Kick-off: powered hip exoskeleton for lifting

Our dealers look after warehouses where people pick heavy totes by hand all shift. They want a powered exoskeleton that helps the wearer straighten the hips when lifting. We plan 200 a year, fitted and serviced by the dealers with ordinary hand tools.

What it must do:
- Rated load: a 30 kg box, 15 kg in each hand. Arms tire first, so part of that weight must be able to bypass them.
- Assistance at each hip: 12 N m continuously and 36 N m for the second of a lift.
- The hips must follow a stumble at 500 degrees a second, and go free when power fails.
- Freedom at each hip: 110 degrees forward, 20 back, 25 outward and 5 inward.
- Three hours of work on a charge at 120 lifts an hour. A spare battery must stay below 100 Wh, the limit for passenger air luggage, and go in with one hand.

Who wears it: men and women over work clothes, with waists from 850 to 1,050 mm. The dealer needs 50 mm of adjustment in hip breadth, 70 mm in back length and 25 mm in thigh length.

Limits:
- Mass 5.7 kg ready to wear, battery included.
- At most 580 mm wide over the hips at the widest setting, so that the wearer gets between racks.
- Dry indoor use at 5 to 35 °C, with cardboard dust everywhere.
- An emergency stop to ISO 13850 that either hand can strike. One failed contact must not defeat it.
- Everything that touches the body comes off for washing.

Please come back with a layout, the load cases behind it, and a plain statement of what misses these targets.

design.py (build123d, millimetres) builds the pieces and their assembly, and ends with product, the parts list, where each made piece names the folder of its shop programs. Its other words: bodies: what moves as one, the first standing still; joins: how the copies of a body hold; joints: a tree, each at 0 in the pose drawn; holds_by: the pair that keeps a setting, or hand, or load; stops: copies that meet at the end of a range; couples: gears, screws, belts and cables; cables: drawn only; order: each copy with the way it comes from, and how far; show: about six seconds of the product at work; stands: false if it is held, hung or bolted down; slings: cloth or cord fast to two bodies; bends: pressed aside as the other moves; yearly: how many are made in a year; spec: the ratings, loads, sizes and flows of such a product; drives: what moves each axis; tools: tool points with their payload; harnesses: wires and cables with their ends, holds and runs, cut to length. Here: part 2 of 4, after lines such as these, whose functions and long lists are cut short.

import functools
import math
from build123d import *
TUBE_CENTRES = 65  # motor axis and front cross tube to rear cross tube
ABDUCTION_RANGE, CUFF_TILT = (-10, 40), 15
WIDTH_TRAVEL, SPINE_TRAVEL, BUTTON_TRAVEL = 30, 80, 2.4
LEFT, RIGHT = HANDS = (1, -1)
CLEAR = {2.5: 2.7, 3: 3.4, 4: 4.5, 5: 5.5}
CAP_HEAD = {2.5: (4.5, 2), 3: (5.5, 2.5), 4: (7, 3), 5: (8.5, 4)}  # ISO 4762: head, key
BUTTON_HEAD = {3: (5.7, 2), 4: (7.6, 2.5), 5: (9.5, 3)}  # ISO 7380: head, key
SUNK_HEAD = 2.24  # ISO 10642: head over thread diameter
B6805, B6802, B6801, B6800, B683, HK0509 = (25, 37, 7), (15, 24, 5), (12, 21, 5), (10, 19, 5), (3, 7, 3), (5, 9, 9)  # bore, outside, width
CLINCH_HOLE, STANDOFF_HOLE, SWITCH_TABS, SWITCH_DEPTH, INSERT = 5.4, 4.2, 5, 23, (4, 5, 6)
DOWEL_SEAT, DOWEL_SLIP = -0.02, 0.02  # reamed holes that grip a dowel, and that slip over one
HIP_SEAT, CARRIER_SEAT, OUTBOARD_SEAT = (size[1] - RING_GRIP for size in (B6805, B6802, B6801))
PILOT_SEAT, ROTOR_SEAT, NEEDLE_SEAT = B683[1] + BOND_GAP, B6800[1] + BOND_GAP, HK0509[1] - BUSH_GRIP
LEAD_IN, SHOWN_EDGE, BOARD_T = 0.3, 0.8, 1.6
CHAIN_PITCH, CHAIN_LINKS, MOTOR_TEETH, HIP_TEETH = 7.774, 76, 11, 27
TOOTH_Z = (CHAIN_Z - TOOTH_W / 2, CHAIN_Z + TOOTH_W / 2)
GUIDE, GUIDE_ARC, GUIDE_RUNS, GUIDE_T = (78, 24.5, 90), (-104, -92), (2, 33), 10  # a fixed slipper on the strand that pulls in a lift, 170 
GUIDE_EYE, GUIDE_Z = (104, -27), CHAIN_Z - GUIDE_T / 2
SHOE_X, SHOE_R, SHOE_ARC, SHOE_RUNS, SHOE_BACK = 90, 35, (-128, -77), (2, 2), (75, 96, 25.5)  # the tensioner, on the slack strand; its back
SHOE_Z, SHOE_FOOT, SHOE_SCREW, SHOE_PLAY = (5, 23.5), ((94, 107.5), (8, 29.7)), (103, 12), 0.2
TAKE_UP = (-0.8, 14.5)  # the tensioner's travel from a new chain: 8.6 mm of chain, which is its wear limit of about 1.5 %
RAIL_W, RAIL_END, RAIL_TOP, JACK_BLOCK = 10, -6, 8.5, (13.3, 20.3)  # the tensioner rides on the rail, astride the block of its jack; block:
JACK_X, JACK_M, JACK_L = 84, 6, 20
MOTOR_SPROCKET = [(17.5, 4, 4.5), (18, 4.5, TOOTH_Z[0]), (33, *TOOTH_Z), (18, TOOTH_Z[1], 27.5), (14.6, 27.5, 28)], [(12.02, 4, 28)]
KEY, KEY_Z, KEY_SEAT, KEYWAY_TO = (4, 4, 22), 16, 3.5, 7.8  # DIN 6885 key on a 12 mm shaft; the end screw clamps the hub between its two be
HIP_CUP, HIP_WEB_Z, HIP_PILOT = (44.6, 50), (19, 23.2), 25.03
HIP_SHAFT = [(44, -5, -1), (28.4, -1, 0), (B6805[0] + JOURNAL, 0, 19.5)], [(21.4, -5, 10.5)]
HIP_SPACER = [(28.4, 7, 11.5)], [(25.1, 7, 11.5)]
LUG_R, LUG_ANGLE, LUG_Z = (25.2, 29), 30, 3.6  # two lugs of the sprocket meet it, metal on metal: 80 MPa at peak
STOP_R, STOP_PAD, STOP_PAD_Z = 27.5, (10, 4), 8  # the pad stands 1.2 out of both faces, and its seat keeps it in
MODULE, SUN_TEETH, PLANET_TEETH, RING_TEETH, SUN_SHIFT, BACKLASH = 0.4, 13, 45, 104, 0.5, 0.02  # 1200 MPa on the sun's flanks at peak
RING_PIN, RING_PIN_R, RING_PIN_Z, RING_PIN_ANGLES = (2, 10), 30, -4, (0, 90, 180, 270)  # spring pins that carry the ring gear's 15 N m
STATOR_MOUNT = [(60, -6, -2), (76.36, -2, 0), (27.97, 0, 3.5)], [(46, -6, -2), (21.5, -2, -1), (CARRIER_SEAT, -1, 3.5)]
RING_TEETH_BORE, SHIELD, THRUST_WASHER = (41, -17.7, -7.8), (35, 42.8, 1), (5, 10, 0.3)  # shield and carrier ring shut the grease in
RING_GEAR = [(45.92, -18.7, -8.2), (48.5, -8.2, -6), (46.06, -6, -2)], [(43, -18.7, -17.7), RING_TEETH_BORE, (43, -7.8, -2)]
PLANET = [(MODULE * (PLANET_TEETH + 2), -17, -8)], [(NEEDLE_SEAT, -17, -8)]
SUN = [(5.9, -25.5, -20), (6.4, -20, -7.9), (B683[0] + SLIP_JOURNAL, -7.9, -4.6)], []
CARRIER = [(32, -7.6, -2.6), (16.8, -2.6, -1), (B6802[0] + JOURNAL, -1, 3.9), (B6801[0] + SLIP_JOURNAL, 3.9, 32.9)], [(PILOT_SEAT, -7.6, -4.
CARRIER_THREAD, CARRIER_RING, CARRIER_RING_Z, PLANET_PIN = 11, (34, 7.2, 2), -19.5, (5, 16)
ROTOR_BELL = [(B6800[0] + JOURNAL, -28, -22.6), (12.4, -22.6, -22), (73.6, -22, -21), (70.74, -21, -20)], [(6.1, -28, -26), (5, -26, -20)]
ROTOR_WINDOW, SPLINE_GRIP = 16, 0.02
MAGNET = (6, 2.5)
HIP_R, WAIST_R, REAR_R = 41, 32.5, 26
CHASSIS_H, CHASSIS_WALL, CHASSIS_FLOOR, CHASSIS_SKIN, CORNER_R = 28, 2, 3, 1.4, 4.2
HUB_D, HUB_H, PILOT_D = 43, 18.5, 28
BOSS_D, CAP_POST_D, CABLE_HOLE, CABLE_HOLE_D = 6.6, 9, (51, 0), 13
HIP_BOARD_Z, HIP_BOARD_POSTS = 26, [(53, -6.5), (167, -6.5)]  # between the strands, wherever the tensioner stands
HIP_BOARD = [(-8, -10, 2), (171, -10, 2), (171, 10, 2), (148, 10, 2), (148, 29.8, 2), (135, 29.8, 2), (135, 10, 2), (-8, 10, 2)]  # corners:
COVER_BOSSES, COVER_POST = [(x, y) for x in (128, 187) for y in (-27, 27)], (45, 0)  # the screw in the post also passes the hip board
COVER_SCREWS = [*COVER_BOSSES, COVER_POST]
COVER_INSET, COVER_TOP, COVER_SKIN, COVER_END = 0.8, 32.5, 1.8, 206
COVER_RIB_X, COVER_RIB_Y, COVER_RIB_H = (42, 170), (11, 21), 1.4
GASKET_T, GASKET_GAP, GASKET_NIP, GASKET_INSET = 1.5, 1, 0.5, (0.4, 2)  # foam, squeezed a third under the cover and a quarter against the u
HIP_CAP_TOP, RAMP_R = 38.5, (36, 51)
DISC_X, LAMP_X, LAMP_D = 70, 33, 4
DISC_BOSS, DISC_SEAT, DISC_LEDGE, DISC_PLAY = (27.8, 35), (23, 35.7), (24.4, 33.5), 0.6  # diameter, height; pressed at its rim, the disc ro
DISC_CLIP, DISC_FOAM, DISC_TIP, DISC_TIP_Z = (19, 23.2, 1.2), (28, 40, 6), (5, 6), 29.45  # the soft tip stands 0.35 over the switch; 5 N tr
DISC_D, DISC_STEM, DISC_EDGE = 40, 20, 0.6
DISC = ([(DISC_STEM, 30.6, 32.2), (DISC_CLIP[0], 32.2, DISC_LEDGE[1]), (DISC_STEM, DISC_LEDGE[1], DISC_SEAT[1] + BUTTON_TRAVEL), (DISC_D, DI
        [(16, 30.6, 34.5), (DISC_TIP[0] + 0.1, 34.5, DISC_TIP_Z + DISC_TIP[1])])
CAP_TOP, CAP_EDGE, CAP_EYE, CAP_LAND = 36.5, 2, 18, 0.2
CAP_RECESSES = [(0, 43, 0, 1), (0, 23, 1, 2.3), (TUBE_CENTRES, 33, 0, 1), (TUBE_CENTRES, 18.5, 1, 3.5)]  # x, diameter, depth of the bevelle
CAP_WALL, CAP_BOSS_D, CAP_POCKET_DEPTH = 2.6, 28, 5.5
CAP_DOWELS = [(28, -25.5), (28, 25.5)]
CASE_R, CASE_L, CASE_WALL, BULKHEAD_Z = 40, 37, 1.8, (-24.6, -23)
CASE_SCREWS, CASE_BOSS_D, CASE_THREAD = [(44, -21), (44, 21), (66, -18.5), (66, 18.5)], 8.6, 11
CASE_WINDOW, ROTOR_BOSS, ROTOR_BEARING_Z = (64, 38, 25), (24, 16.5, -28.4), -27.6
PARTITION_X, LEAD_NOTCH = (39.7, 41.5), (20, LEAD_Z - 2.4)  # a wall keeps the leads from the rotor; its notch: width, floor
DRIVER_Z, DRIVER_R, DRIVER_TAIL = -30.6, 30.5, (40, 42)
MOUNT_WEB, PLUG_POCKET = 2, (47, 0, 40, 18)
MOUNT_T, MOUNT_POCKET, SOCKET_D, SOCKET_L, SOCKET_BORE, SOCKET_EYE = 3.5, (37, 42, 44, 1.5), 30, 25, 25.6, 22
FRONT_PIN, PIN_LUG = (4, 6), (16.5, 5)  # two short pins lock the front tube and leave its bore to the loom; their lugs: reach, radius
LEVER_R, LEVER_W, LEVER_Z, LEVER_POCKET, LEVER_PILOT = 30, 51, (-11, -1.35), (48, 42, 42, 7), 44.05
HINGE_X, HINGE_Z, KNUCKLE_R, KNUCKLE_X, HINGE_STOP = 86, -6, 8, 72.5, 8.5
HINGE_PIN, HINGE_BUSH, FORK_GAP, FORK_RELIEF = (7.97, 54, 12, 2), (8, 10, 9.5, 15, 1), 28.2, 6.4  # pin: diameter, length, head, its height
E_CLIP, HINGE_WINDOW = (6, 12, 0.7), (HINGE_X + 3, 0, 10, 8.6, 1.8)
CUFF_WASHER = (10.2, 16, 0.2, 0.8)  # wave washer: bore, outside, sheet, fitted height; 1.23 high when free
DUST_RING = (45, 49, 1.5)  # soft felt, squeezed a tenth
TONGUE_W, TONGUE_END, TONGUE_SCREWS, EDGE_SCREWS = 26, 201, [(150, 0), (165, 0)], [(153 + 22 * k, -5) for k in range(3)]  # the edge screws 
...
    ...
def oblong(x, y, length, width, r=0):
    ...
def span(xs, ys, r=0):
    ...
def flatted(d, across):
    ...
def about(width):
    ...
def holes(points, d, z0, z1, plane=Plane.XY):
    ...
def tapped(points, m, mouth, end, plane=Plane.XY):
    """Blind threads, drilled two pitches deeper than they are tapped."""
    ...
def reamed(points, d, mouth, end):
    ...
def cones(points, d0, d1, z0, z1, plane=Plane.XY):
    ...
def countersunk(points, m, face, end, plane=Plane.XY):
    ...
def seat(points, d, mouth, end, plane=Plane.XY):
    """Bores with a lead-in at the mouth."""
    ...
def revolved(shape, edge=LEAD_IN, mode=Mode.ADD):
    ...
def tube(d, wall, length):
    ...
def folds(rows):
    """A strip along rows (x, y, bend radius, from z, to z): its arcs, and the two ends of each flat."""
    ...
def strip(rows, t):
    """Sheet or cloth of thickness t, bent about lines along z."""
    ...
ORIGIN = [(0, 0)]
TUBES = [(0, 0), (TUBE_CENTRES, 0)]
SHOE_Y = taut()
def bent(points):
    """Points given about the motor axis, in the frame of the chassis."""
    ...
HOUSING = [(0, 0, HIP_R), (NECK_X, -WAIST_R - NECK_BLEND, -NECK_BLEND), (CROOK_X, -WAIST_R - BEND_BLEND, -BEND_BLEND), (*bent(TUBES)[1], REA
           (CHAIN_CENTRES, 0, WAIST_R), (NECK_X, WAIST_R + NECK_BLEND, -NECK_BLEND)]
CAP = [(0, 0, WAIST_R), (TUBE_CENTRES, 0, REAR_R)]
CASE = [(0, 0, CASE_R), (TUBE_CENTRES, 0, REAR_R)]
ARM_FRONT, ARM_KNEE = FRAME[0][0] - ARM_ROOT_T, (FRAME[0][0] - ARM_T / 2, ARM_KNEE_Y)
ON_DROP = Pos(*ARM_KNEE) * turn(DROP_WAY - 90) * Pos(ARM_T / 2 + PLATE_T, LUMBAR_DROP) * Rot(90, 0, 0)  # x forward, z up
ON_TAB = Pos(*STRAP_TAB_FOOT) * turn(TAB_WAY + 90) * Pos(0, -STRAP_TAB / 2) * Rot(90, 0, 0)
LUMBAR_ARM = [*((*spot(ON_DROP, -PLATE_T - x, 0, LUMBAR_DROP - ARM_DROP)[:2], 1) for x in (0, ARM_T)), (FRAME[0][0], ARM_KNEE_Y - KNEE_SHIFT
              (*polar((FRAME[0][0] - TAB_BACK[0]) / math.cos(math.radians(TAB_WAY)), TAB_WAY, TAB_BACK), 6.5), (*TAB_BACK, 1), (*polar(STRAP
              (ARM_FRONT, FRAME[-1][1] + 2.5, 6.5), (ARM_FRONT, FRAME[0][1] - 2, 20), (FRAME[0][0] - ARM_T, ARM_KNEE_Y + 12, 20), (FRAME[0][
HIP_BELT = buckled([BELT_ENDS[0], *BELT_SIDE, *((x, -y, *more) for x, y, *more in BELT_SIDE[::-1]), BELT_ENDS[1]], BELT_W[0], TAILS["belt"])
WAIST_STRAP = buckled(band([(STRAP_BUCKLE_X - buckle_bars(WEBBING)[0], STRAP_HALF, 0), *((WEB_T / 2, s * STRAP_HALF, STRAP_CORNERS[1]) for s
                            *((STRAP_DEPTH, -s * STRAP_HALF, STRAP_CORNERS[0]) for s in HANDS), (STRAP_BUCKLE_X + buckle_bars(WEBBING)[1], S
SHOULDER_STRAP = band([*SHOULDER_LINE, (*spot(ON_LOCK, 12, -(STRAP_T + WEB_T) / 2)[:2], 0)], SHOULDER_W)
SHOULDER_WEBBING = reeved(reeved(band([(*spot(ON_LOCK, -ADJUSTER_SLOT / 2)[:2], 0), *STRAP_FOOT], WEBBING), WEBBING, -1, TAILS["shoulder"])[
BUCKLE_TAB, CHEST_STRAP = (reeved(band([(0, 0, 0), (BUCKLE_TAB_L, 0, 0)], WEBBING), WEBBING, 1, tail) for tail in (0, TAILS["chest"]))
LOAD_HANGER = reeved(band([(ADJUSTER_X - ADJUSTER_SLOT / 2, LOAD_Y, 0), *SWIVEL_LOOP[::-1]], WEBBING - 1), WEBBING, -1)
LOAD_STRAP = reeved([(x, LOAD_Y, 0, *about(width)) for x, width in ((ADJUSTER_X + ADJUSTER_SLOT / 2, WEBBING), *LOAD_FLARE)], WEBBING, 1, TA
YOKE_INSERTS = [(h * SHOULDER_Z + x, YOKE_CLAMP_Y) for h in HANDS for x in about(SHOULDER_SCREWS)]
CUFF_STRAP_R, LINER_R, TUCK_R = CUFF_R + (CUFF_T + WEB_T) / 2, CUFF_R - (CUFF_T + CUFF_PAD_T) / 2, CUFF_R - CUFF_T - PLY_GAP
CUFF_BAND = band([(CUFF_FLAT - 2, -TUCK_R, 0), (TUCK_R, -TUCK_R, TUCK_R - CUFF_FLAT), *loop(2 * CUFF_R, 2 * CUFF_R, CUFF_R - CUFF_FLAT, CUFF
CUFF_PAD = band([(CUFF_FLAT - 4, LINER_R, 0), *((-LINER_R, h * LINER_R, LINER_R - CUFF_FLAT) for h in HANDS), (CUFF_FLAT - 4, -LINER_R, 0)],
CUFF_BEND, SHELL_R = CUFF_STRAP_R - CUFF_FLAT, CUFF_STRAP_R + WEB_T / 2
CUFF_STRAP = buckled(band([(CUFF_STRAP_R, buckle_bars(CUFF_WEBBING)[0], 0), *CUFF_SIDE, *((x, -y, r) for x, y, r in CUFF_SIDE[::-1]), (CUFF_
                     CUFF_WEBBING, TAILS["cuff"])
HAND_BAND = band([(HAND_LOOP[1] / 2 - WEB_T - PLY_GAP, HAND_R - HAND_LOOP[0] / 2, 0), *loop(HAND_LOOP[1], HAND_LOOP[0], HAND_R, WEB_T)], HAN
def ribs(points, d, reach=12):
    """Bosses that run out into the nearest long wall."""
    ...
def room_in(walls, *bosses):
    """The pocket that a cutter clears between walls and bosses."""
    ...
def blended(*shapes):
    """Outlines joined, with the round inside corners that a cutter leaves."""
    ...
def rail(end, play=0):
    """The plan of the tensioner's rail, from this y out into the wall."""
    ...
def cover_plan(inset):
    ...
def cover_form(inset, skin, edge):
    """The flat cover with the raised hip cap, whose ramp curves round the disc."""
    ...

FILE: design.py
def make_drive_cover():
    rim, roof = CHASSIS_H + GASKET_GAP, COVER_TOP - COVER_SKIN
    with BuildPart() as part:
        add(cover_form(COVER_INSET, 0, 1))
        add(cover_form(CHASSIS_WALL + 1.6, COVER_SKIN, 0), mode=Mode.SUBTRACT)
        pad(discs(COVER_BOSSES, BOSS_D), CHASSIS_H, roof)  # these seat on the chassis and set the gasket's squeeze
        pad(discs([COVER_POST], BOSS_D), HIP_BOARD_Z + BOARD_T, roof)
        for h in HANDS:
            pad(span(COVER_RIB_X, [h * y for y in COVER_RIB_Y], 4), roof - COVER_RIB_H, roof)
        with BuildSketch(Plane.XY.offset(rim)):  # lip that locates the hip end in the chassis
            Circle(HIP_R - CHASSIS_WALL - 0.3)
            Circle(HIP_R - CHASSIS_WALL - 1.5, mode=Mode.SUBTRACT)
            Rectangle(HIP_R, 3 * HIP_R, align=(Align.MAX, Align.CENTER), mode=Mode.INTERSECT)
        extrude(amount=-3)
        for d, top in (DISC_BOSS, DISC_SEAT):
            pad(discs([(DISC_X, 0)], d), COVER_TOP, top)
        holes([(DISC_X, 0)], DISC[0][0][0] + DISC_PLAY, rim, DISC_SEAT[1])
        holes([(DISC_X, 0)], DISC_LEDGE[0], rim, DISC_LEDGE[1])
        holes([(LAMP_X, 0)], LAMP_D + 0.3, rim, HIP_CAP_TOP)
        countersunk(COVER_SCREWS, 3, COVER_TOP, HIP_BOARD_Z)
    return part.part


def make_cover_gasket():
    with BuildPart() as part:
        with BuildSketch():
            add(wrapped(HOUSING, GASKET_INSET[0]))
            add(span((-HIP_R, COVER_END), about(3 * HIP_R)), mode=Mode.INTERSECT)
            add(discs(bent(ORIGIN), 2 * (WAIST_R - GASKET_NIP)), mode=Mode.SUBTRACT)
            add(cover_plan(GASKET_INSET[1]), mode=Mode.SUBTRACT)
        extrude(amount=GASKET_T)
    return part.part


def make_upper_cap():
    with BuildPart() as part:
        pad(wrapped(CAP), CHASSIS_H, CAP_TOP)
        fillet(part.edges().group_by(Axis.Z)[-1], CAP_EDGE)
        for x, d, mouth, floor in CAP_RECESSES:
            holes([(x, 0)], d, CAP_TOP, CAP_TOP - floor)
            cones([(x, 0)], d + 2 * (floor - mouth - CAP_LAND), d - 2 * CAP_LAND, CAP_TOP - mouth, CAP_TOP - floor)
        holes(ORIGIN, CAP_EYE, CHASSIS_H, CAP_TOP)
        seat(ORIGIN, OUTBOARD_SEAT, CHASSIS_H, CHASSIS_H + B6801[2])  # 6801 bearing
        pocket(room_in(wrapped(CAP, CAP_WALL), discs(ORIGIN, CAP_BOSS_D), oblong(TUBE_CENTRES + REAR_R / 2, 0, REAR_R + CAP_BOSS_D - 3, CAP_BOSS_D - 3, REAR_R),
                       ribs(CAP_SCREWS + CAP_DOWELS, BOSS_D + 1.4)), CHASSIS_H, CHASSIS_H + CAP_POCKET_DEPTH)
        reamed(CAP_DOWELS, 3 + DOWEL_SLIP, CHASSIS_H, CHASSIS_H + 4)
        holes(TUBES[1:], CLEAR[5], CHASSIS_H, CAP_TOP)
        countersunk(CAP_SCREWS, 3, CAP_TOP, CHASSIS_H)
    return part.part


def make_silver_disc():
    with BuildPart() as part:
        revolved((DISC[0], []), DISC_EDGE)  # groove to DIN 471, for a 20 mm shaft
        for step in DISC[1]:
            holes(ORIGIN, *step)
    return part.part


def make_disc_foam():
    with BuildPart() as part:
        tube(DISC_FOAM[1], (DISC_FOAM[1] - DISC_FOAM[0]) / 2, DISC_FOAM[2])
    return part.part


def make_disc_tip():
    with BuildPart() as part:
        pad(discs(ORIGIN, DISC_TIP[0]), 0, DISC_TIP[1])
    return part.part


def make_motor_case():
    bearing_top = ROTOR_BEARING_Z + B6800[2]
    with BuildPart() as part:
        pad(wrapped(CASE), -CASE_L, 0)
        for beyond in ((PARTITION_X[0], 3 * CASE_R), (-CASE_R, PARTITION_X[1])):
            pocket(room_in(wrapped(CASE, CASE_WALL), ribs(CASE_SCREWS, CASE_BOSS_D), span(beyond, about(2 * CASE_R))), BULKHEAD_Z[1], 0)
        pocket(oblong(sum(PARTITION_X) / 2, 0, 12, LEAD_NOTCH[0]), LEAD_NOTCH[1], 0)
        pocket(room_in(wrapped(CASE, CASE_WALL), discs(MOUNT_SCREWS, 8)), -CASE_L, BULKHEAD_Z[0])
        pocket(oblong(CASE_WINDOW[0], 0, *CASE_WINDOW[1:], 7), *BULKHEAD_Z)
        pad(discs(ORIGIN, ROTOR_BOSS[0]), ROTOR_BOSS[2], bearing_top)
        holes(ORIGIN, ROTOR_BOSS[1], ROTOR_BOSS[2], bearing_top)
        seat(ORIGIN, ROTOR_SEAT, bearing_top, ROTOR_BEARING_Z)  # 6800 bearing
        pad(discs(DRIVER_POSTS, 5.6), DRIVER_Z, BULKHEAD_Z[0])
        holes(DRIVER_POSTS, 2.5, DRIVER_Z, BULKHEAD_Z[1])
        tapped(CASE_SCREWS, 5, 0, -CASE_THREAD)
        tapped(MOUNT_SCREWS, 4, -CASE_L, 8.5 - CASE_L)
    return part.part


def make_corner_mount():
    reach, lug = PIN_LUG
    with BuildPart() as part:
        pad(wrapped(CASE), MOUNT_Z, -CASE_L)
        pad(wrapped([(0, 0, reach + 0.5), (TUBE_CENTRES, 0, SOCKET_D / 2)]), MOUNT_Z - MOUNT_WEB, MOUNT_Z)
        pad(wrapped([circle for s in HANDS for circle in ((0, 0, SOCKET_D / 2), (0, s * (reach - lug), lug))]), MOUNT_Z - SOCKET_L, MOUNT_Z)
        pad(discs(TUBES[1:], SOCKET_D), MOUNT_Z - SOCKET_L, MOUNT_Z)
        seat(TUBES, SOCKET_BORE, MOUNT_Z - SOCKET_L, MOUNT_Z)  # 1 inch tube and a glue gap
        holes(TUBES, SOCKET_EYE, MOUNT_Z, -CASE_L)
        pocket(oblong(MOUNT_POCKET[0], 0, *MOUNT_POCKET[1:3], 7), -CASE_L - MOUNT_POCKET[3], -CASE_L)
        pocket(oblong(*PLUG_POCKET, 7), MOUNT_Z, -CASE_L)  # room for the motor's plug
        holes(MOUNT_SCREWS, CLEAR[4], MOUNT_Z, -CASE_L)
        holes([(x, MOUNT_Z - SOCKET_L / 2) for x, _ in TUBES], 4, *about(2 * SOCKET_D), Plane.XZ)
    return part.part


# ---- Gearing
def ring_pin_holes():
    for angle in RING_PIN_ANGLES:
        holes([(0, RING_PIN_Z)], RING_PIN[0], 0, CASE_R, Plane(turn(angle) * Plane.YZ.location))


def make_stator_mount():
    with BuildPart() as part:
        revolved(STATOR_MOUNT)  # seat for a 6802 bearing
        holes(STATOR_SCREWS, 3, STATOR_MOUNT[0][0][1], 0)
        ring_pin_holes()
    return part.part


def make_ring_gear():
    with BuildPart() as part:
        revolved(RING_GEAR)
        pocket(ring_teeth(), *RING_TEETH_BORE[1:])
        ring_pin_holes()
    return part.part


def make_planet_gear():
    with BuildPart() as part:
        pad(gear(PLANET_TEETH, MODULE * (PLANET_TEETH / 2 - 1.25), PLANET[0][0][0] / 2), *PLANET[0][0][1:])
        bore, low, high = PLANET[1][0]
        seat(ORIGIN, bore, low, high)  # HK0509 needle bearing
        seat(ORIGIN, bore, high, low)
    return part.part


def make_sun_gear():
    (_, low, _), (tip, _, high), (pilot, _, end) = SUN[0]
    with BuildPart() as part:
        pad(gear(SUN_TEETH, MODULE * (SUN_TEETH / 2 - 1.25 + SUN_SHIFT), tip / 2, SUN_SHIFT), low, high)
        revolved(([SUN[0][0], (tip + 0.02, *SUN[0][1][1:])], []), 0.2, Mode.INTERSECT)  # its tips centre it in the bell, and their shoulder stops it
        pad(discs(ORIGIN, pilot), high, end)  # 683 bearing
        chamfer(part.edges().sort_by(Axis.Z)[-1], LEAD_IN)
    return part.part


def make_grease_shield():
    with BuildPart() as part:
        tube(SHIELD[1], (SHIELD[1] - SHIELD[0]) / 2, SHIELD[2])
    return part.part


def make_carrier():
    end = CARRIER[0][-1][2]
    with BuildPart() as part:
        revolved(CARRIER)  # journals for 6802 and 6801 bearings; seat for a 683
        holes(PLANET_PINS, PLANET_PIN[0] + DOWEL_SEAT, *CARRIER[0][0][1:])
        pocket(oblong(0, KEY_Z, KEY[0], KEY[2], KEY[0] / 2), KEY_SEAT, KEYWAY_TO, Plane.YZ)
        tapped(ORIGIN, 5, end, end - CARRIER_THREAD)
    return part.part


def make_carrier_ring():
    with BuildPart() as part:
        pad(discs(ORIGIN, CARRIER_RING[0]), 0, CARRIER_RING[2])
        holes(ORIGIN, CARRIER_RING[1], 0, CARRIER_RING[2])
        holes(PLANET_PINS, PLANET_PIN[0] + DOWEL_SEAT, 0, CARRIER_RING[2])
    return part.part


def make_rotor_bell():
    low, high = ROTOR_BELL[0][0][1], ROTOR_BELL[0][-1][2]
    with BuildPart() as part:
        revolved(ROTOR_BELL)  # journal for a 6800 bearing
        pocket(sun_spline(), low, high)  # the sun's own teeth are the spline
        holes(ROTOR_WINDOWS, ROTOR_WINDOW, low, high)
    return part.part


def make_motor_sprocket():
    _, low, high = MOTOR_SPROCKET[1][0]
    with BuildPart() as part:
        pad(sprocket(MOTOR_TEETH), low, high)
        revolved(MOTOR_SPROCKET, mode=Mode.INTERSECT)
        pocket(span((0, KEYWAY_TO), about(KEY[0])), low, high)
    return part.part


def make_hip_sprocket():
    with BuildPart() as part:
        pad(sprocket(HIP_TEETH), *TOOTH_Z)
        pad(discs(ORIGIN, HIP_CUP[1]), TOOTH_Z[1], HIP_WEB_Z[1])
        holes(ORIGIN, HIP_CUP[0], TOOTH_Z[0], HIP_WEB_Z[0])
        pad(discs(ORIGIN, HIP_SPACER[0][0][0]), HUB_H, HIP_WEB_Z[0])
        seat(ORIGIN, HIP_PILOT, HUB_H, HIP_SHAFT[0][-1][2])
        for first in (180 + LUG_FACE, 180 - LUG_FACE - LUG_ANGLE):
            pad(sector(*LUG_R, first, LUG_ANGLE), LUG_Z, TOOTH_Z[0])
        countersunk(SPROCKET_SCREWS, 4, HIP_WEB_Z[1], HUB_H)
        holes(SPROCKET_DOWELS, 4 + DOWEL_SLIP, *HIP_WEB_Z)
        holes(ORIGIN, MAGNET[0] + 0.1, HIP_WEB_Z[1], HIP_WEB_Z[1] - 2)
    return part.part


def make_stop_pad():
    with BuildPart() as part:
        pad(discs(ORIGIN, STOP_PAD[0] - 0.05), 0, STOP_PAD[1])
    return part.part


def make_hip_shaft():
    with BuildPart() as part:
        revolved(HIP_SHAFT)  # journal for two 6805 bearings
        holes(FLANGE_SCREWS, 4, *HIP_SHAFT[0][0][1:])
        holes(FLANGE_DOWELS, 4 + DOWEL_SEAT, *HIP_SHAFT[0][0][1:])
        holes(SPROCKET_SCREWS, 4, HIP_SHAFT[0][0][1], HIP_SHAFT[0][-1][2])
        holes(SPROCKET_DOWELS, 4 + DOWEL_SEAT, HIP_SHAFT[0][0][1], HIP_SHAFT[0][-1][2])
    return part.part


def make_hip_spacer():
    with BuildPart() as part:
        revolved(HIP_SPACER)
    return part.part


def slipper(x, y, r, angles, runs):
    """Three corners of a face that the chain slides on: an arc between two angles, with a straight run at each end."""
    centre = (x, y + r)
    first, last = ((*polar(run, angle + side, polar(r, angle, centre)), 1) for side, angle, run in zip((-90, 90), angles, runs))
    return first, (*polar(r / math.cos(math.radians(angles[1] - angles[0]) / 2), sum(angles) / 2, centre), r), last


def make_chain_guide():
    face, wall = slipper(*GUIDE, GUIDE_ARC, GUIDE_RUNS), WAIST_R - CHASSIS_WALL
    with BuildPart() as part:
        pad(rounded([*face, (face[2][0], wall, 1), (face[0][0], wall, 1)]), 0, GUIDE_T)  # its back lies on the wall of the chassis
        holes([(GUIDE_EYE[0], -GUIDE_EYE[1])], CLEAR[3], 0, GUIDE_T)
    return part.part


def lock_slot():
    """The slot for the tensioner's lock screw, which ends its travel."""
    return oblong(SHOE_SCREW[0], SHOE_SCREW[1] + sum(TAKE_UP) / 2, CLEAR[3], TAKE_UP[1] - TAKE_UP[0] + CLEAR[3], CLEAR[3])


@functools.cache
def make_chain_tensioner_left():
    (low, high), (near, far, back) = SHOE_Z, SHOE_BACK
    body = rounded([*slipper(SHOE_X, SHOE_Y, SHOE_R, SHOE_ARC, SHOE_RUNS), (far, back, 1), (near, back, 1)])
    with BuildPart() as part:
        pad(blended(body, span(*SHOE_FOOT, 1)), low, RAIL_TOP)
        pad(body, RAIL_TOP, high)
        pocket(rail(RAIL_END, SHOE_PLAY), low, RAIL_TOP)
        pocket(rail(WAIST_R - JACK_L, SHOE_PLAY), low, JACK_BLOCK[1] + SHOE_PLAY)  # the jack bears on the end of this pocket
        pocket(lock_slot(), low, RAIL_TOP)
    return part.part


def make_chain_tensioner_right():
    with BuildPart() as part:
        mirror(make_chain_tensioner_left(), Plane.XZ)
    return part.part


# ---- Thigh
def make_hip_lever():
    stop = HINGE_X - HINGE_STOP
    low, high = HINGE_Z - KNUCKLE_R, HINGE_Z + KNUCKLE_R
    with BuildPart() as part:
        pad(wrapped([(0, 0, LEVER_R), (KNUCKLE_X, -LEVER_W / 2, 0), (KNUCKLE_X, LEVER_W / 2, 0)]), *LEVER_Z)
        with BuildSketch(Plane.XZ):
            add(span((KNUCKLE_X, HINGE_X), (low, high)))
            add(discs([(HINGE_X, HINGE_Z)], 2 * KNUCKLE_R))
        extrude(amount=LEVER_W / 2, both=True)
        # The fork; its floor stops the hinge both ways
        pocket(span((stop, HINGE_X + KNUCKLE_R), about(FORK_GAP)), low, high)
        holes([(stop, y) for y in about(FORK_GAP - FORK_RELIEF)], FORK_RELIEF, low, high)
        for y in about(LEVER_W):
            seat([(HINGE_X, HINGE_Z)], HINGE_BUSH[0], y, 0, Plane.XZ)
        pocket(oblong(LEVER_POCKET[0], 0, *LEVER_POCKET[1:3], 7), LEVER_Z[0], LEVER_Z[0] + LEVER_POCKET[3])
        seat(ORIGIN, LEVER_PILOT, LEVER_Z[1], HIP_SHAFT[0][0][1])
        countersunk(FLANGE_SCREWS, 4, *LEVER_Z)
        holes(FLANGE_DOWELS, 4 + DOWEL_SLIP, *LEVER_Z)
        holes(ORIGIN, HIP_SHAFT[1][0][0], LEVER_Z[0] + 1.5, LEVER_Z[1])
    return part.part


def make_dust_ring():
    with BuildPart() as part:
        tube(DUST_RING[1], (DUST_RING[1] - DUST_RING[0]) / 2, DUST_RING[2])
    return part.part


def stop_flat(angle, side):
    """Both ends of the flat that lies on the fork's floor when the leg is swung out by this angle."""
    touch = polar(HINGE_STOP, 180 - angle)
    reach = (side * KNUCKLE_R - touch[1]) / math.cos(math.radians(angle))
    return [(HINGE_X + x, HINGE_Z + z, 0) for x, z in (polar(s, 90 - angle, touch) for s in (side, reach))]


def make_hinge_fitting():
    low, high, face = HINGE_Z - KNUCKLE_R, HINGE_Z + KNUCKLE_R, LINK_Z[1]
    profile = [*stop_flat(ABDUCTION_RANGE[1], 1)[::-1], *stop_flat(ABDUCTION_RANGE[0], -1), (HINGE_X + 4, low, 7), (HINGE_X + 10, CHANNEL_Z, 6.5),
               (TONGUE_END, CHANNEL_Z, 1), (TONGUE_END, face, 1), (HINGE_X + 10, face, 6.5), (HINGE_X + 3, high, 7)]
    with BuildPart() as part:
        pad(rounded(profile), *about(TONGUE_W), plane=Plane.XZ)
        for y in about(TONGUE_W):
            seat([(HINGE_X, HINGE_Z)], HINGE_BUSH[1], y, 0, Plane.XZ)  # H7 seats; the bushes come oversize
        pocket(oblong(*HINGE_WINDOW), HINGE_Z + 2, high)
        holes(TONGUE_SCREWS, 4, CHANNEL_Z, face)
    return part.part


def make_thigh_link():
    with BuildPart() as part:
        pad(span(LINK_X, about(LINK_W), 3), *LINK_Z)
        pocket(span((LINK_X[0] - 10, CHANNEL_END), about(TONGUE_W + 0.1), 6.5), CHANNEL_Z, LINK_Z[1])
        holes(LINK_HOLES, CLEAR[4], *LINK_Z)
        for x, length, width in LINK_WINDOWS:
            pocket(oblong(x, 0, length, width, 6.5), *LINK_Z)
        holes([(x, h * y) for x, y in BRACKET_SCREWS for h in HANDS], 4, *LINK_Z)  # for either leg
        holes(EDGE_SCREWS, 3, *about(LINK_W), Plane.XZ)
    return part.part


def make_link_facing():
    with BuildPart() as part:
        pad(span(FACING_X, about(FACING_W), 1.5), 0, FACING_T)
    return part.part


def make_cuff_bracket():
    back, face = LINK_Z[1], LINK_Z[1] + BRACKET_T
    with BuildPart() as part:
        pad(span(about(BRACKET_H), BRACKET_Y, 2), back, face)
        pad(oblong(PIVOT[0], BRACKET_Y[0] + FOOT[1] / 2, *FOOT, 3), FOOT_Z, back)
        pocket(span(about(BRACKET_RECESS[2]), BRACKET_RECESS[:2], 3.2), face - BRACKET_RECESS[3], face)
        for x in (-BRACKET_SLOT_X, BRACKET_SLOT_X):
            pocket(span((x - CLEAR[4] / 2, x + CLEAR[4] / 2), BRACKET_SLOT, CLEAR[4]), back, face)
        tapped([PIVOT], PIVOT_M, FOOT_Z, FOOT_Z + PIVOT_THREAD)
        reamed([TILT_PIN], 4 + DOWEL_SEAT, FOOT_Z, FOOT_Z + 6)
    return part.part


def make_cuff_shell_left():
    x, y, z = CUFF_CENTRE
    face, pivot = FOOT_Z - PIVOT_PLAY, (CUFF_X, PIVOT[1])
    inner, outer = (oblong(y, z, 2 * r, 2 * r, r - CUFF_FLAT) for r in (SHELL_R, SHELL_R + SHELL_T))
    inserts = [(x + along, z) for along in about(CUFF_SCREWS)]
    top, bottom = x - CUFF_H / 2, x + CUFF_H / 2 - 26
    with BuildPart() as part:
        pad(outer, top - 1, bottom + 1, plane=Plane.YZ)
        pad(span((top, bottom), (y - 2 * CUFF_R, y), 14), 2 * z, 0, Mode.INTERSECT)  # it wraps the front of the thigh
        pad(discs([pivot], SHELL_BOSS), z + CUFF_R / 2, face)  # under load the rim of this boss bears on the bracket's foot
        pad(rounded(SPAR), pivot[0] - SPAR_W / 2, pivot[0] + SPAR_W / 2, plane=Plane.YZ)
        pocket(inner, top - 1, bottom + 1, Plane.YZ)
        holes([pivot], CUFF_WASHER[1] + 1, face, FOOT_Z - CUFF_WASHER[3])
        holes([pivot], PIVOT_D + 0.4, face, z)
        holes([pivot], PIVOT_HEAD[0] + 1, FOOT_Z - PIVOT_L + 0.05, z)
        with BuildSketch(Plane.XY.offset(face)):  # the tilt pin's slot
            with Locations(pivot):
                SlotArc(Edge.make_circle(TILT_PIN_R, start_angle=91.15 - CUFF_TILT, end_angle=88.85 + CUFF_TILT), 4.5)
        extrude(amount=6.5, dir=(0, 0, -1), mode=Mode.SUBTRACT)
        pad(discs(inserts, 2 * INSERT[1]), SHELL_R - y, SHELL_R - y + INSERT[2], plane=Plane.XZ)
        holes(inserts, INSERT[1], SHELL_R - y, SHELL_R - y + INSERT[2], Plane.XZ)
        for k in HANDS:  # vents
            pocket(span((pivot[0] + SPAR_W + 2, bottom - 8), (z + 22 * k - 3.5, z + 22 * k + 3.5), 3.5), -y, 2 * CUFF_R - y, Plane.XZ)
    return part.part


def make_cuff_shell_right():
    with BuildPart() as part:
        mirror(make_cuff_shell_left(), Plane.XZ)
    return part.part

# ---- Back
def make_rear_frame():
    outside, bore, top = SPINE_SOCKET
    with BuildPart() as part:
        pad(rounded(FRAME), *about(FRAME_W))
        pad(discs([(SPINE_X, 0)], outside), FRAME[6][1], top, plane=ALONG_Y)
        seat([(SPINE_X, 0)], bore, top, SPINE_Y[0], ALONG_Y)  # 30 mm tube and a glue gap
        holes([(SPINE_X, SPINE_PIN_Y)], 4, *about(FRAME_W))
        pocket(oblong(*FRAME_POCKET, 6.5), *about(FRAME_W))
        for z in about(FRAME_W):
            seat(TUBES, FRAME_BORE, z, 0)
            tapped([HOOD_SCREW], 3, z, z / 2)
            tapped(SHELL_POSTS, 4, z, z - math.copysign(POST_STUD + 1.5, z))
        tapped(LUMBAR_SCREWS, 5, FRAME[0][0], FRAME[0][0] + 9.5, Plane.YZ)
        pocket(oblong(0, 0, *LOOM_WINDOW, CORNER_R), FRAME[0][1], 0, ALONG_Y)
    return part.part


def slit_end(z, towards, plane):
    """Lets a clamp close the tube's end on the tube within."""
    pocket(oblong(0, z, TUBE_SLIT[0], 2 * TUBE_SLIT[1], TUBE_SLIT[0]), 0, towards, plane)


def make_front_sleeve():
    with BuildPart() as part:
        tube(*SLEEVE)
        for z in (0, SLEEVE[2]):
            slit_end(z, SLEEVE[0], Plane.YZ)
        pocket(oblong(0, SLEEVE[2] / 2, *LOOM_WINDOW, CORNER_R), 0, SLEEVE[0], Plane.XZ)
    return part.part


def make_rear_sleeve():
    with BuildPart() as part:
        tube(*SLEEVE)
        for z in (0, SLEEVE[2]):
            slit_end(z, -SLEEVE[0], Plane.YZ)
        for h, z in SLEEVE_STOPS.items():
            holes([(0, z)], CLEAR[4], 0, -h * SLEEVE[0], Plane.XZ)  # the stop screws also keep the loosened clamps on
    return part.part


def make_front_cross_tube():
    with BuildPart() as part:
        tube(*CROSS_TUBE)
        holes([(y, TUBE_TIE_Z) for y in about(TUBE_TIE[1])], TUBE_TIE[0], 0, CROSS_TUBE[0], Plane.YZ)
        holes([(0, SOCKET_L / 2)], FRONT_PIN[0], *about(SOCKET_D), Plane.XZ)
    return part.part


def make_tube_liner():
    plug = CROSS_TUBE[0] - 2 * CROSS_TUBE[1] - 0.2
    with BuildPart() as part:
        pad(discs(ORIGIN, plug), -LINER_L, 0)
        pad(discs(ORIGIN, CROSS_TUBE[0] - 0.6), 0, 2)
        holes(ORIGIN, plug - 2 * LINER_WALL, -LINER_L, 2)
        fillet(part.edges().group_by(Axis.Z)[-1].sort_by(SortBy.RADIUS)[0], LINER_WALL)
    return part.part


def make_loom_guide():
    """Lines the window of frame and sleeve; each loom is tied to one of its lugs."""
    (low, high), (width, length), (y, z) = LOOM_GUIDE_Y, LOOM_WINDOW, LOOM_LUG
    inside = width / 2 - 0.2 - LINER_WALL
    with BuildPart() as part:
        pad(oblong(0, 0, width - 0.4, length - 0.4, CORNER_R), low, high, plane=ALONG_Y)
        pad(oblong(0, 0, width + 3, length + 3, CORNER_R), low, FRAME[0][1], plane=ALONG_Y)
        pocket(oblong(0, 0, 2 * inside, 2 * inside + length - width, CORNER_R - LINER_WALL), low, high, ALONG_Y)
        fillet(part.edges().group_by(Axis.Y)[-1], 0.5)
        for s in HANDS:
            pad(span((y - 2, low), (z - 2, z + 2)), s * inside, s * (inside + 2), plane=Plane.YZ)
            pad(oblong(y - 3, z, 2, 7), s * inside, s * (inside + 2), plane=Plane.YZ)
    return part.part


def make_rear_cross_tube():
    with BuildPart() as part:
        tube(*REAR_TUBE)
        pocket(oblong(0, STOP_SLOT_Z, STOP_SLOT_W, WIDTH_TRAVEL + 4, STOP_SLOT_W), 0, CROSS_TUBE[0], Plane.XZ)  # where the wall carries least shear
        holes([(0, SOCKET_L / 2)], 4, *about(SOCKET_D), Plane.XZ)
    return part.part


def make_width_clamp():
    middle, flat = TUBE_CENTRES / 2, 15.6
    waist = [(middle + x * flat, y * (CLAMP_WAIST + 6.5), -6.5) for x, y in ((-1, -1), (1, -1), (1, 1), (-1, 1))]
    with BuildPart() as part:
        pad(wrapped([(0, 0, CLAMP_R), *waist[:2], (TUBE_CENTRES, 0, CLAMP_R), *((TUBE_CENTRES + x, CLAMP_NOSE - 2, 2) for x in (4, -4)), *waist[2:]]), *about(CLAMP_W))
        holes(TUBES, LIP_BORE, *about(CLAMP_W))
        holes(TUBES, SLEEVE[0] + CLAMP_PLAY, -CLAMP_W / 2, CLAMP_STEP)  # each eye closes a slit sleeve on its cross tube
        pocket(oblong(middle, 0, TUBE_CENTRES, SLIT_W), *about(CLAMP_W))
        holes(CLAMP_SCREWS, CLEAR[4], 0, CLAMP_WAIST, ALONG_Y)
        holes(CLAMP_SCREWS, 4, 0, -CLAMP_WAIST, ALONG_Y)
        holes([(TUBE_CENTRES, CLAMP_STOP_Z)], 4, 0, -CLAMP_NOSE, Plane.XZ)
    return part.part


def pinch_y(d):
    return d / 2 + COLLAR_WALL + 4.1


def collar(d, bore, foot, width):
    """A slit ring with a foot toward the wearer's back and a pinch screw on the right."""
    r, ear = d / 2 + COLLAR_WALL, pinch_y(d) + 4.4
    pad(wrapped([(0, 0, r), (COLLAR_EAR + 3.2, r + 0.5, -3.2), (COLLAR_EAR - 1, ear - 1, 1), (2 - COLLAR_EAR, ear - 2, 2), (2 - foot, r - 1, 2), (2 - foot, 1 - r, 2)]), *about(width))
    holes(ORIGIN, bore, *about(width))
    pocket(span(about(SLIT_W), (0, ear)), *about(width))
    holes([(pinch_y(d), 0)], CLEAR[4], 0, COLLAR_EAR, Plane.YZ)
    tapped([(pinch_y(d), 0)], 4, 0, -COLLAR_EAR - 1.2, Plane.YZ)


def make_spine_collar():
    with BuildPart() as part:
        collar(SPINE_TUBE[0], LIP_BORE, COLLAR_FOOT - 0.5, SPINE_COLLAR_W)
        holes(ORIGIN, SPINE_TUBE[0] + CLAMP_PLAY, -SPINE_COLLAR_W / 2, SPINE_Y[1] - COLLAR_Y)  # the lip seats on the slit tube's end
        holes([(0, SPINE_STOP_Y - COLLAR_Y)], 4, 0, -COLLAR_FOOT, Plane.YZ)
    return part.part


def make_yoke_clamp():
    with BuildPart() as part:
        collar(INNER_TUBE[0], INNER_TUBE[0] + CLAMP_PLAY, COLLAR_FOOT, YOKE_CLAMP_W)
        tapped([(y, 0) for y in (-YOKE_SCREW_X, YOKE_SCREW_X)], 5, -COLLAR_FOOT, 9.5 - COLLAR_FOOT, Plane.YZ)
    return part.part


def make_spine_tube():
    with BuildPart() as part:
        tube(*SPINE_TUBE)
        holes([(0, SPINE_PIN_Y - SPINE_Y[0])], 4, *about(FRAME_W), Plane.XZ)
        slit_end(SPINE_TUBE[2], -SPINE_TUBE[0], Plane.XZ)
        holes([(0, SPINE_STOP_Y - SPINE_Y[0])], CLEAR[4], 0, -SPINE_TUBE[0], Plane.YZ)
    return part.part


def make_inner_spine_tube():
    with BuildPart() as part:
        tube(*INNER_TUBE)
        pocket(oblong(0, SPINE_STOP_Y - INNER_Y[0], STOP_SLOT_W, SPINE_TRAVEL + 4, STOP_SLOT_W), 0, -INNER_TUBE[0], Plane.YZ)
    return part.part


def make_mast():
    with BuildPart() as part:
        revolved(MAST, SHOWN_EDGE)
        holes([(0, MAST_EYE[1])], MAST_EYE[0], *about(20), Plane.YZ)
    return part.part


def make_yoke():
    with BuildPart() as part:
        pad(rounded(YOKE), 0, YOKE_T)
        fillet(part.edges().group_by(Axis.Z)[-1], 1.5)
        with BuildSketch(*(Plane.XZ.offset(-y) for y in YOKE_RIB_Y)):
            Polygon(*((x, YOKE_T + z) for x, z in YOKE_RIB), align=None)
        extrude(amount=YOKE_RIB_W / 2, both=True)
        pad(span((YOKE_RIB[0][0], YOKE_RIB[1][0]), YOKE_RIB_Y), YOKE_T, YOKE_WEB_T)
        pocket(oblong(0, YOKE_CLAMP_Y, *YOKE_SEAT), YOKE_T, YOKE_WEB_T)
        holes(YOKE_INSERTS, INSERT[1], 0, YOKE_WEB_T)
        holes([(h * YOKE_SCREW_X, YOKE_CLAMP_Y) for h in HANDS], CLEAR[5], 0, YOKE_T)
    return part.part


def block_form(inset):
    with BuildPart() as form:
        pad(rounded(BLOCK, inset), *about(BLOCK_W - 2 * inset))
        if inset < BLOCK_EDGE:
            fillet(form.edges().group_by(Axis.Z)[0] + form.edges().group_by(Axis.Z)[-1], BLOCK_EDGE - inset)
    return form.part


def block_shell(ys):
    """The part of the rear block's skin between two heights."""
    add(block_form(0))
    add(block_form(BLOCK_WALL), mode=Mode.SUBTRACT)
    pad(span(about(200), ys), *about(BLOCK_W), Mode.INTERSECT)


def block_openings():
    holes(TUBES, SLEEVE[0] + 0.4, *about(BLOCK_W))
    pocket(span((FRAME[0][0], -15), (FRAME[0][1] - 0.3, FRAME[-1][1] + 0.3)), *about(FRAME_W + 0.6))


def make_upper_shell():
    with BuildPart() as part:
        block_shell((0, 200))
        block_openings()
        holes([(SPINE_X, 0)], SPINE_TUBE[0] + 0.5, SPINE_SOCKET[2], 200, ALONG_Y)
        for h in HANDS:
            pad(discs([HOOD_SCREW], 9), h * FRAME_W / 2, h * (BLOCK_W / 2 - 1))
            holes([HOOD_SCREW], CLEAR[3], 0, h * BLOCK_W)
            holes([HOOD_SCREW], 6.2, h * (FRAME_W / 2 + 2.5), h * BLOCK_W)
            holes(BLOCK_DIMPLE[:1], BLOCK_DIMPLE[1], h * (BLOCK_W / 2 - BLOCK_DIMPLE[2]), h * BLOCK_W)
        holes([STOP_LEAD], GRIP_HEAD[0] + 1, 0, GRIP_PANEL - BLOCK_W / 2)
        pocket(Pos(*STOP_LEAD) * flatted(*GRIP_HOLE), 0, -BLOCK_W)
    return part.part


def make_block_pad():
    with BuildPart() as part:
        pad(span(about(BLOCK_PAD[1]), BLOCK_PAD[0], 3), 0, BLOCK_PAD[2])
        pocket(oblong(0, sum(BLOCK_PAD[0]) / 2, PAD_TAPE[0] + 1, PAD_TAPE[1] + 1), BLOCK_PAD[2] - PAD_TAPE[2], BLOCK_PAD[2])
    return part.part


def make_lower_shell():
    inside = BLOCK_W / 2 - BLOCK_WALL
    with BuildPart() as part:
        block_shell((-200, 0))
        block_openings()
        for h in HANDS:  # tongues that line up the upper shell, and pads on the posts
            tongue, post = (SHELL_POSTS[0][0] + 5, SHELL_POSTS[1][0] - 5), POST_Z[h] + POST_L
            pad(span(tongue, (-BLOCK_LIP, 0)), h * (inside - 1.8), h * inside)
            pad(span(tongue, (-2, BLOCK_LIP), 1.5), h * (inside - 1.8), h * (inside - 0.3))
            pad(discs(SHELL_POSTS, POST_PAD[0]), h * post, h * inside)
            holes(SHELL_POSTS, CLEAR[4], 0, h * BLOCK_W)
            holes(SHELL_POSTS, BUTTON_HEAD[4][0] + 0.8, h * (post + POST_PAD[1]), h * BLOCK_W)
        holes([(x, 0) for x in DOCK_SCREWS], CLEAR[4], BLOCK[0][1], BLOCK[0][1] + BLOCK_WALL, ALONG_Y)
        holes([POWER_BUTTON], 12.3, 0, BLOCK_W)
        pocket(Pos(*BATTERY_PLUG) * turn(BATTERY_PLUG_ANGLE) * oblong(0, 1, 8, 15), MAIN_BOARD_Z, MAIN_BOARD_Z + 9)  # for an XT30 socket; longer upward, to slide on over it
    return part.part


def make_stop_pod():
    """Open toward the waist strap; x runs forward, z outward."""
    length, width, height = POD
    (frame, frame_width, frame_height), (face_width, face_height, face_t) = POD_FRAME, POD_FACE
    with BuildPart() as part:
        pad(span((-length, 0), about(width), 2), 0, height)
        fillet(part.edges().group_by(Axis.Z)[-1], 1.5)
        pad(span(frame, about(frame_width), 1.5), 0, frame_height)
        fillet(part.edges().group_by(Axis.Z)[-1], 1)
        pocket(span((GRIP_PANEL - length, 0), about(width - 2 * POD_WALL)), 0, height - POD_WALL)
        pocket(span((-face_t, POD_PLAY), about(face_width + 2 * POD_PLAY)), 0, face_height + POD_PLAY)
        pocket(oblong(0, 0, POD_MOUTH, 2 * POD_AXIS + POD_MOUTH, POD_MOUTH), 0, frame[1], Plane.YZ)
        pad(ribs(POD_SCREWS, POD_BOSS[0], 1.5), 0, POD_BOSS[1])
        holes(POD_SCREWS, 1.7, 0, POD_BOSS[1])
        pocket(Pos(0, POD_AXIS) * flatted(*GRIP_HOLE), -length, GRIP_PANEL - length, Plane.YZ)
    return part.part


def make_pod_face():
    width, height, t = POD_FACE
    with BuildPart() as part:
        pad(span(about(width), (-POD_AXIS, height - POD_AXIS), 1), -t, 0)
        holes(ORIGIN, STOP_HOLE, -t, 0)
        pocket(span(about(STOP_KEYWAY[0]), (0, -STOP_KEYWAY[1])), -t, 0)
    return part.part


def make_pod_lid():
    with BuildPart() as part:
        pad(span((-POD[0], POD_FRAME[0][1]), about(POD[1]), 2), -POD_LID_T, 0)
        fillet(part.edges().group_by(Axis.Z)[0], 1)
        holes(POD_SCREWS, 2.4, -POD_LID_T, 0)
        holes(POD_SCREWS, 4.8, -POD_LID_T, 1.8 - POD_LID_T)
    return part.part


TRAY_HOLES = [((TRAY[0][0], y, x), STANDOFF_HOLE) for x, y in MAIN_BOARD_HOLES] + [((TRAY[0][0], y, x), CLEAR[4]) for x, y in SHELL_POSTS] + [((0, TRAY[-1][1], x), CLINCH_HOLE) for x in DOCK_SCREWS]
BELT_HOLES = [((BELT_T / 2, *p), CLEAR[4]) for p in BELT_SCREWS] + [((BELT_T / 2, *p), BUTTON_HEAD[4][0] + 1.4) for p in PLATE_SCREWS]
STRAP_HOLES = [((WEB_T / 2, *p), CLEAR[4]) for p in STRAP_SCREWS] + [((POD_X + x, -STRAP_HALF, z), 2.4) for x, z in POD_SCREWS]
SHOULDER_HOLES = [((SHOULDER_LINE[0][0], YOKE_CLAMP_Y, z), CLEAR[4]) for z in about(SHOULDER_SCREWS)]
CUFF_BAND_HOLES, CUFF_STRAP_HOLES, CUFF_PAD_HOLES = ([((-r, 0, z), d) for z in about(CUFF_SCREWS)] for r, d in ((CUFF_R, CLEAR[4]), (CUFF_STRAP_R, CLEAR[4]), (LINER_R, 14)))


def flat_under(rows, point):
    """The number of the flat on which a point lies."""
    detours = [math.dist(p, point[:2]) + math.dist(point[:2], q) - math.dist(p, q) for p, q in folds(rows)[1]]
    return detours.index(min(detours))


def folded(rows, t, punched=()):
    with BuildPart() as part:
        strip(rows, t)
        for point, d in punched:
            p, q = folds(rows)[1][flat_under(rows, point)]
            holes(ORIGIN, d, -t, t, Plane(origin=tuple(point), z_dir=(q[1] - p[1], p[0] - q[0], 0)))
    return part.part


def make_board_tray():
    return folded(TRAY, TRAY_T, TRAY_HOLES)


def make_lumbar_arm():
    with BuildPart() as part:
        pad(rounded(LUMBAR_ARM), *about(ARM_W))
        holes(LUMBAR_SCREWS, CLEAR[5], ARM_FRONT, FRAME[0][0], Plane.YZ)
        holes(PLATE_SCREWS, 4, -PLATE_T, -PLATE_T - ARM_T, Plane(ON_DROP * Plane.YZ.location))
        holes(STRAP_SCREWS, 4, 0, -2 * ARM_T, Plane(ON_TAB * Plane.YZ.location))
    return part.part


def make_lumbar_plate():
    with BuildPart() as part:
        pad(oblong(0, 0, *LUMBAR_PLATE), 0, PLATE_T)
        holes(BELT_SCREWS, CLINCH_HOLE, 0, PLATE_T)
        holes(PLATE_SCREWS, CLEAR[4], 0, PLATE_T)
    return part.part


# ---- Battery: z runs up the spine
def battery_plan(grown):
    return oblong(0, 0, BATTERY[0] + 2 * grown, BATTERY[1] + 2 * grown, BATTERY_R + grown)


def make_battery_dock():
    low, top = DOCK_Y
    inside, (key, proud) = BATTERY[1] / 2 + DOCK_PLAY, BATTERY_KEY
    x, z, r = DOCK_SHOULDER[0] - BATTERY_X, *DOCK_SHOULDER[1:]
    with BuildPart() as part:
        for h in HANDS:  # round shoulders that hug the rear block
            pad(discs([(x, z)], 2 * r), h * (BLOCK_W / 2 + DOCK_PLAY), h * (inside - BATTERY_R), plane=Plane.XZ)
        pocket(oblong(0, 0, 200, 200), low, top)
        pad(battery_plan(DOCK_PLAY + DOCK_WALL), low, top)
        pad(battery_plan(DOCK_PLAY + DOCK_WALL + DOCK_RIM[0]), low, low + DOCK_RIM[1])
        pad(oblong(0, inside, key + 2 * (DOCK_LEAD_IN + DOCK_WALL), 2 * (proud + 1 + DOCK_WALL), 3), low, top)
        pocket(battery_plan(DOCK_PLAY), low, top - DOCK_ROOF)
        chamfer(part.faces().sort_by(Axis.Z)[0].inner_wires()[0].edges(), DOCK_LEAD_IN)
        pocket(oblong(0, inside, key + 2 * DOCK_LEAD_IN, 2 * (proud + 1), 1), low, top - DOCK_ROOF)
        pocket(oblong(0, 0, 2 * BATTERY[0], CATCH_W + 2), CATCH_Y, CATCH_TIP + 2)  # windows for the barbs
        countersunk([(x - BATTERY_X, 0) for x in DOCK_SCREWS], 4, top - DOCK_ROOF, top)
    return part.part


LID_SCREWS = [(x, y) for x in about(BATTERY[0] - 11) for y in about(BATTERY[1] - 11)]


def lead_slot(width, top):
    return span([BATTERY_LEAD[0] + y for y in about(width)], (BATTERY_LEAD[1], top))


def make_battery_case():
    low, top = BATTERY_Y[0], BATTERY_Y[1] - LID_T
    face = BATTERY[0] / 2
    floor = face - CATCH_T - CATCH_ROOM
    with BuildPart() as part:
        pad(battery_plan(0), low, top)
        fillet(part.edges().group_by(Axis.Z)[0], 3)
        pocket(battery_plan(-BATTERY_WALL), low + BATTERY_WALL, top)
        for x, y in LID_SCREWS:
            pad(oblong(x + math.copysign(0.6, x), y + math.copysign(0.6, y), 6.8, 6.8, 2.8), top - 10, top)
        holes(LID_SCREWS, 1.8, top, top - 8)
        pad(span(about(BATTERY_KEY[0]), (BATTERY[1] / 2 - 1, BATTERY[1] / 2 + BATTERY_KEY[1]), 0.8), DOCK_Y[0], top)
        for s in HANDS:  # a catch on a springy arm, over a closed recess
            pad(span((s * (floor - CATCH_BACK), s * face), about(CATCH_W + 2 + 2 * CATCH_BACK)), CATCH_ROOT - 5, CATCH_TIP + 1 + CATCH_BACK)
            pocket(span((s * floor, s * face), about(CATCH_W + 2)), CATCH_ROOT, CATCH_TIP + 1)
            with BuildSketch(Plane.XZ):
                arm = [(-CATCH_T, CATCH_ROOT), (0, CATCH_ROOT), (0, CATCH_PAD[0]), (1.2, CATCH_PAD[0] + 2), (1.2, CATCH_PAD[1] - 2), (0, CATCH_PAD[1]),
                       (0, CATCH_Y), (CATCH_BARB, CATCH_Y), (CATCH_BARB, CATCH_Y + 1), (-0.4, CATCH_TIP), (-CATCH_T, CATCH_TIP)]
                Polygon(*[(s * (face + x), z) for x, z in arm][::s], align=None)
            extrude(amount=CATCH_W / 2, both=True)
        pocket(lead_slot(GROMMET[1], top + GROMMET[1]), 0, BATTERY[0], Plane.YZ)  # lead and grommet slide down it as the pack goes in
        holes([BATTERY_LEAD], GROMMET[1], 0, BATTERY[0], Plane.YZ)
    return part.part


def make_battery_lid():
    top, wall = BATTERY_Y[1], BATTERY[0] / 2 - BATTERY_WALL - 0.2
    tongue, backing, t = LID_TONGUE
    with BuildPart() as part:
        pad(battery_plan(0), top - LID_T, top)
        chamfer(part.edges().group_by(Axis.Z)[-1], DOCK_LEAD_IN)
        for y in about(BATTERY[1] - 2 * BATTERY_WALL - 2.2):
            pad(oblong(0, y, 28, 1.6), top - LID_T - 2, top - LID_T)
        pocket(oblong(0, 0, 28, 88, 4), top - LID_T, top - BATTERY_WALL)
        pad(lead_slot(tongue, top - LID_T), wall, BATTERY[0] / 2, plane=Plane.YZ)
        pad(lead_slot(backing, top - LID_T), wall - t, wall, plane=Plane.YZ)
        holes([BATTERY_LEAD], GROMMET[1], 0, BATTERY[0], Plane.YZ)
        holes([BATTERY_LEAD], GROMMET[2] + 0.5, 0, wall + 0.5, Plane.YZ)
        holes(LID_SCREWS, 2.4, top, top - LID_T)
        holes(LID_SCREWS, 4.8, top, top - 2)
    return part.part


# ---- Boards
def make_main_board():
    with BuildPart() as part:
        pad(rounded(MAIN_BOARD), 0, BOARD_T)
        holes(MAIN_BOARD_HOLES, 3.2, 0, BOARD_T)
    return part.part


def make_driver_board():
    with BuildPart() as part:
        with BuildSketch() as plan:
            Circle(DRIVER_R)
            add(span((0, DRIVER_TAIL[0]), about(DRIVER_TAIL[1])))
            fillet(plan.vertices().filter_by(lambda v: abs(v.Y) > 1), 1.5)
        extrude(amount=BOARD_T)
        holes(DRIVER_POSTS, CLEAR[2.5], 0, BOARD_T)
    return part.part


def make_hip_board():
    with BuildPart() as part:
        pad(rounded(HIP_BOARD), 0, BOARD_T)
        holes([(x, h * y) for x, y in HIP_BOARD_POSTS for h in HANDS], CLEAR[2.5], 0, BOARD_T)  # for either hip
        holes([COVER_POST], 3.2, 0, BOARD_T)
    return part.part


# ---- Textiles
def make_hip_belt():
    return folded(HIP_BELT, BELT_T, BELT_HOLES)


def make_waist_strap():
    return folded(WAIST_STRAP, WEB_T, STRAP_HOLES)


def make_shoulder_strap():
    return folded(SHOULDER_STRAP, STRAP_T, SHOULDER_HOLES)


def make_shoulder_webbing():
    return folded(SHOULDER_WEBBING, WEB_T)


def make_buckle_tab():
    return folded(BUCKLE_TAB, WEB_T)


def make_chest_strap():
    return folded(CHEST_STRAP, WEB_T)


def make_load_hanger():
    return folded(LOAD_HANGER, WEB_T)


def make_load_tab():
    return folded(LOAD_TAB, WEB_T)


def make_load_strap():
    return folded(LOAD_STRAP, WEB_T)


def make_hand_loop():
    return folded(HAND_BAND, WEB_T)


def make_cuff_band():
    return folded(CUFF_BAND, CUFF_T, CUFF_BAND_HOLES)


def make_cuff_strap():
    return folded(CUFF_STRAP, WEB_T, CUFF_STRAP_HOLES)


def make_cuff_pad():
    return folded(CUFF_PAD, CUFF_PAD_T, CUFF_PAD_HOLES)


def make_hip_pad():
    with BuildPart() as part:
        pad(rounded(HIP_PAD), *about(HIP_PAD_T))
        fillet(part.edges().group_by(Axis.Z)[0] + part.edges().group_by(Axis.Z)[-1], PAD_EDGE)
        for s in HANDS:
            pocket(span(*HIP_PAD_SEAM), s * (HIP_PAD_T / 2 - SEAM_DEPTH), s * HIP_PAD_T / 2)
    return part.part


def cushion(length, width, t):
    with BuildPart() as part:
        pad(oblong(0, 0, length, width, 25), 0, t)
        fillet(part.edges().group_by(Axis.Z)[-1], PAD_EDGE)
    return part.part


def make_lumbar_pad():
    with BuildPart() as part:
        add(cushion(*LUMBAR_PAD))
        holes(BELT_SCREWS + PLATE_SCREWS, 14, 0, LUMBAR_PAD[2])  # over the screws
    return part.part


def make_waist_pad():
    screws = [(x, y + WAIST_PAD_DROP) for x, y in STRAP_SCREWS]
    with BuildPart() as part:
        add(cushion(*WAIST_PAD))
        holes(screws, BUTTON_HEAD[4][0] + 1.4, 0, WAIST_PAD[2])  # the heads lie 10 deep
        pocket(wrapped([(*p, 6.5) for p in screws]), 0, 1.5)  # keeps the washers captive
    return part.part


def make_back_pad():
    with BuildPart() as part:
        add(cushion(*BACK_PAD))
        pocket(oblong(0, BACK_PAD_Y - YOKE_CLAMP_Y, 2 * YOKE_SCREW_X + 17, 17, 9), 0, BACK_PAD[2])  # over the yoke's screws
        for y in BACK_TAPES:
            pocket(oblong(0, BACK_PAD_Y - y, PAD_TAPE[0] + 1, PAD_TAPE[1] + 1), 0, PAD_TAPE[2])
    return part.part


def make_pad_tape():
    with BuildPart() as part:
        pad(oblong(0, 0, *PAD_TAPE[:2]), 0, PAD_TAPE[2])
    return part.part


# ---- Bought parts
def hex_socket(across, top, depth):
    with BuildSketch() as socket:
        RegularPolygon(across / 2, 6, major_radius=False)
    pocket(socket.sketch, top - depth, top)


@functools.cache
def make_cap_screw(m, length):
    with BuildPart() as part:
        revolved(([(m, -length, 0), (CAP_HEAD[m][0], 0, m)], []), 0.08 * m)
        hex_socket(CAP_HEAD[m][1], m, 0.55 * m)
    return part.part


def domed(m, length, head, height):
    with BuildSketch(Plane.XZ) as section:
        with BuildLine():
            Polyline((0.25 * head, height), (0, height), (0, -length), (0.4 * m, -length), (m / 2, 0.1 * m - length), (m / 2, 0), (head / 2, 0), (head / 2, 0.2 * height))
            RadiusArc((head / 2, 0.2 * height), (0.25 * head, height), -0.6 * head)
        make_face()
    revolve(section.sketch, Axis.Z)


@functools.cache
def make_button_screw(m, length):
    with BuildPart() as part:
        domed(m, length, BUTTON_HEAD[m][0], 0.55 * m)
        hex_socket(BUTTON_HEAD[m][1], 0.55 * m, 0.35 * m)
    return part.part


@functools.cache
def make_tapping_screw():
    with BuildPart() as part:
        domed(2.2, 6.5, 4.2, 1.8)
        for size in ((2, 0.5), (0.5, 2)):
            pocket(oblong(0, 0, *size), 0.8, 1.8)
    return part.part


@functools.cache
def make_sunk_screw(m, length):
    with BuildPart() as part:
        with BuildSketch(Plane.XZ):
            Polygon((0, 0), (0, -length), (0.4 * m, -length), (m / 2, 0.1 * m - length), (m / 2, (1 - SUNK_HEAD) * m / 2), (SUNK_HEAD * m / 2, 0), align=None)
        revolve(axis=Axis.Z)
        hex_socket(BUTTON_HEAD[m][1], 0, 0.45 * m)
    return part.part


@functools.cache
def make_set_screw(m, length):
    with BuildPart() as part:
        revolved(([(m, -length, 0)], []))
        hex_socket(m / 2, 0, 0.4 * m)
    return part.part
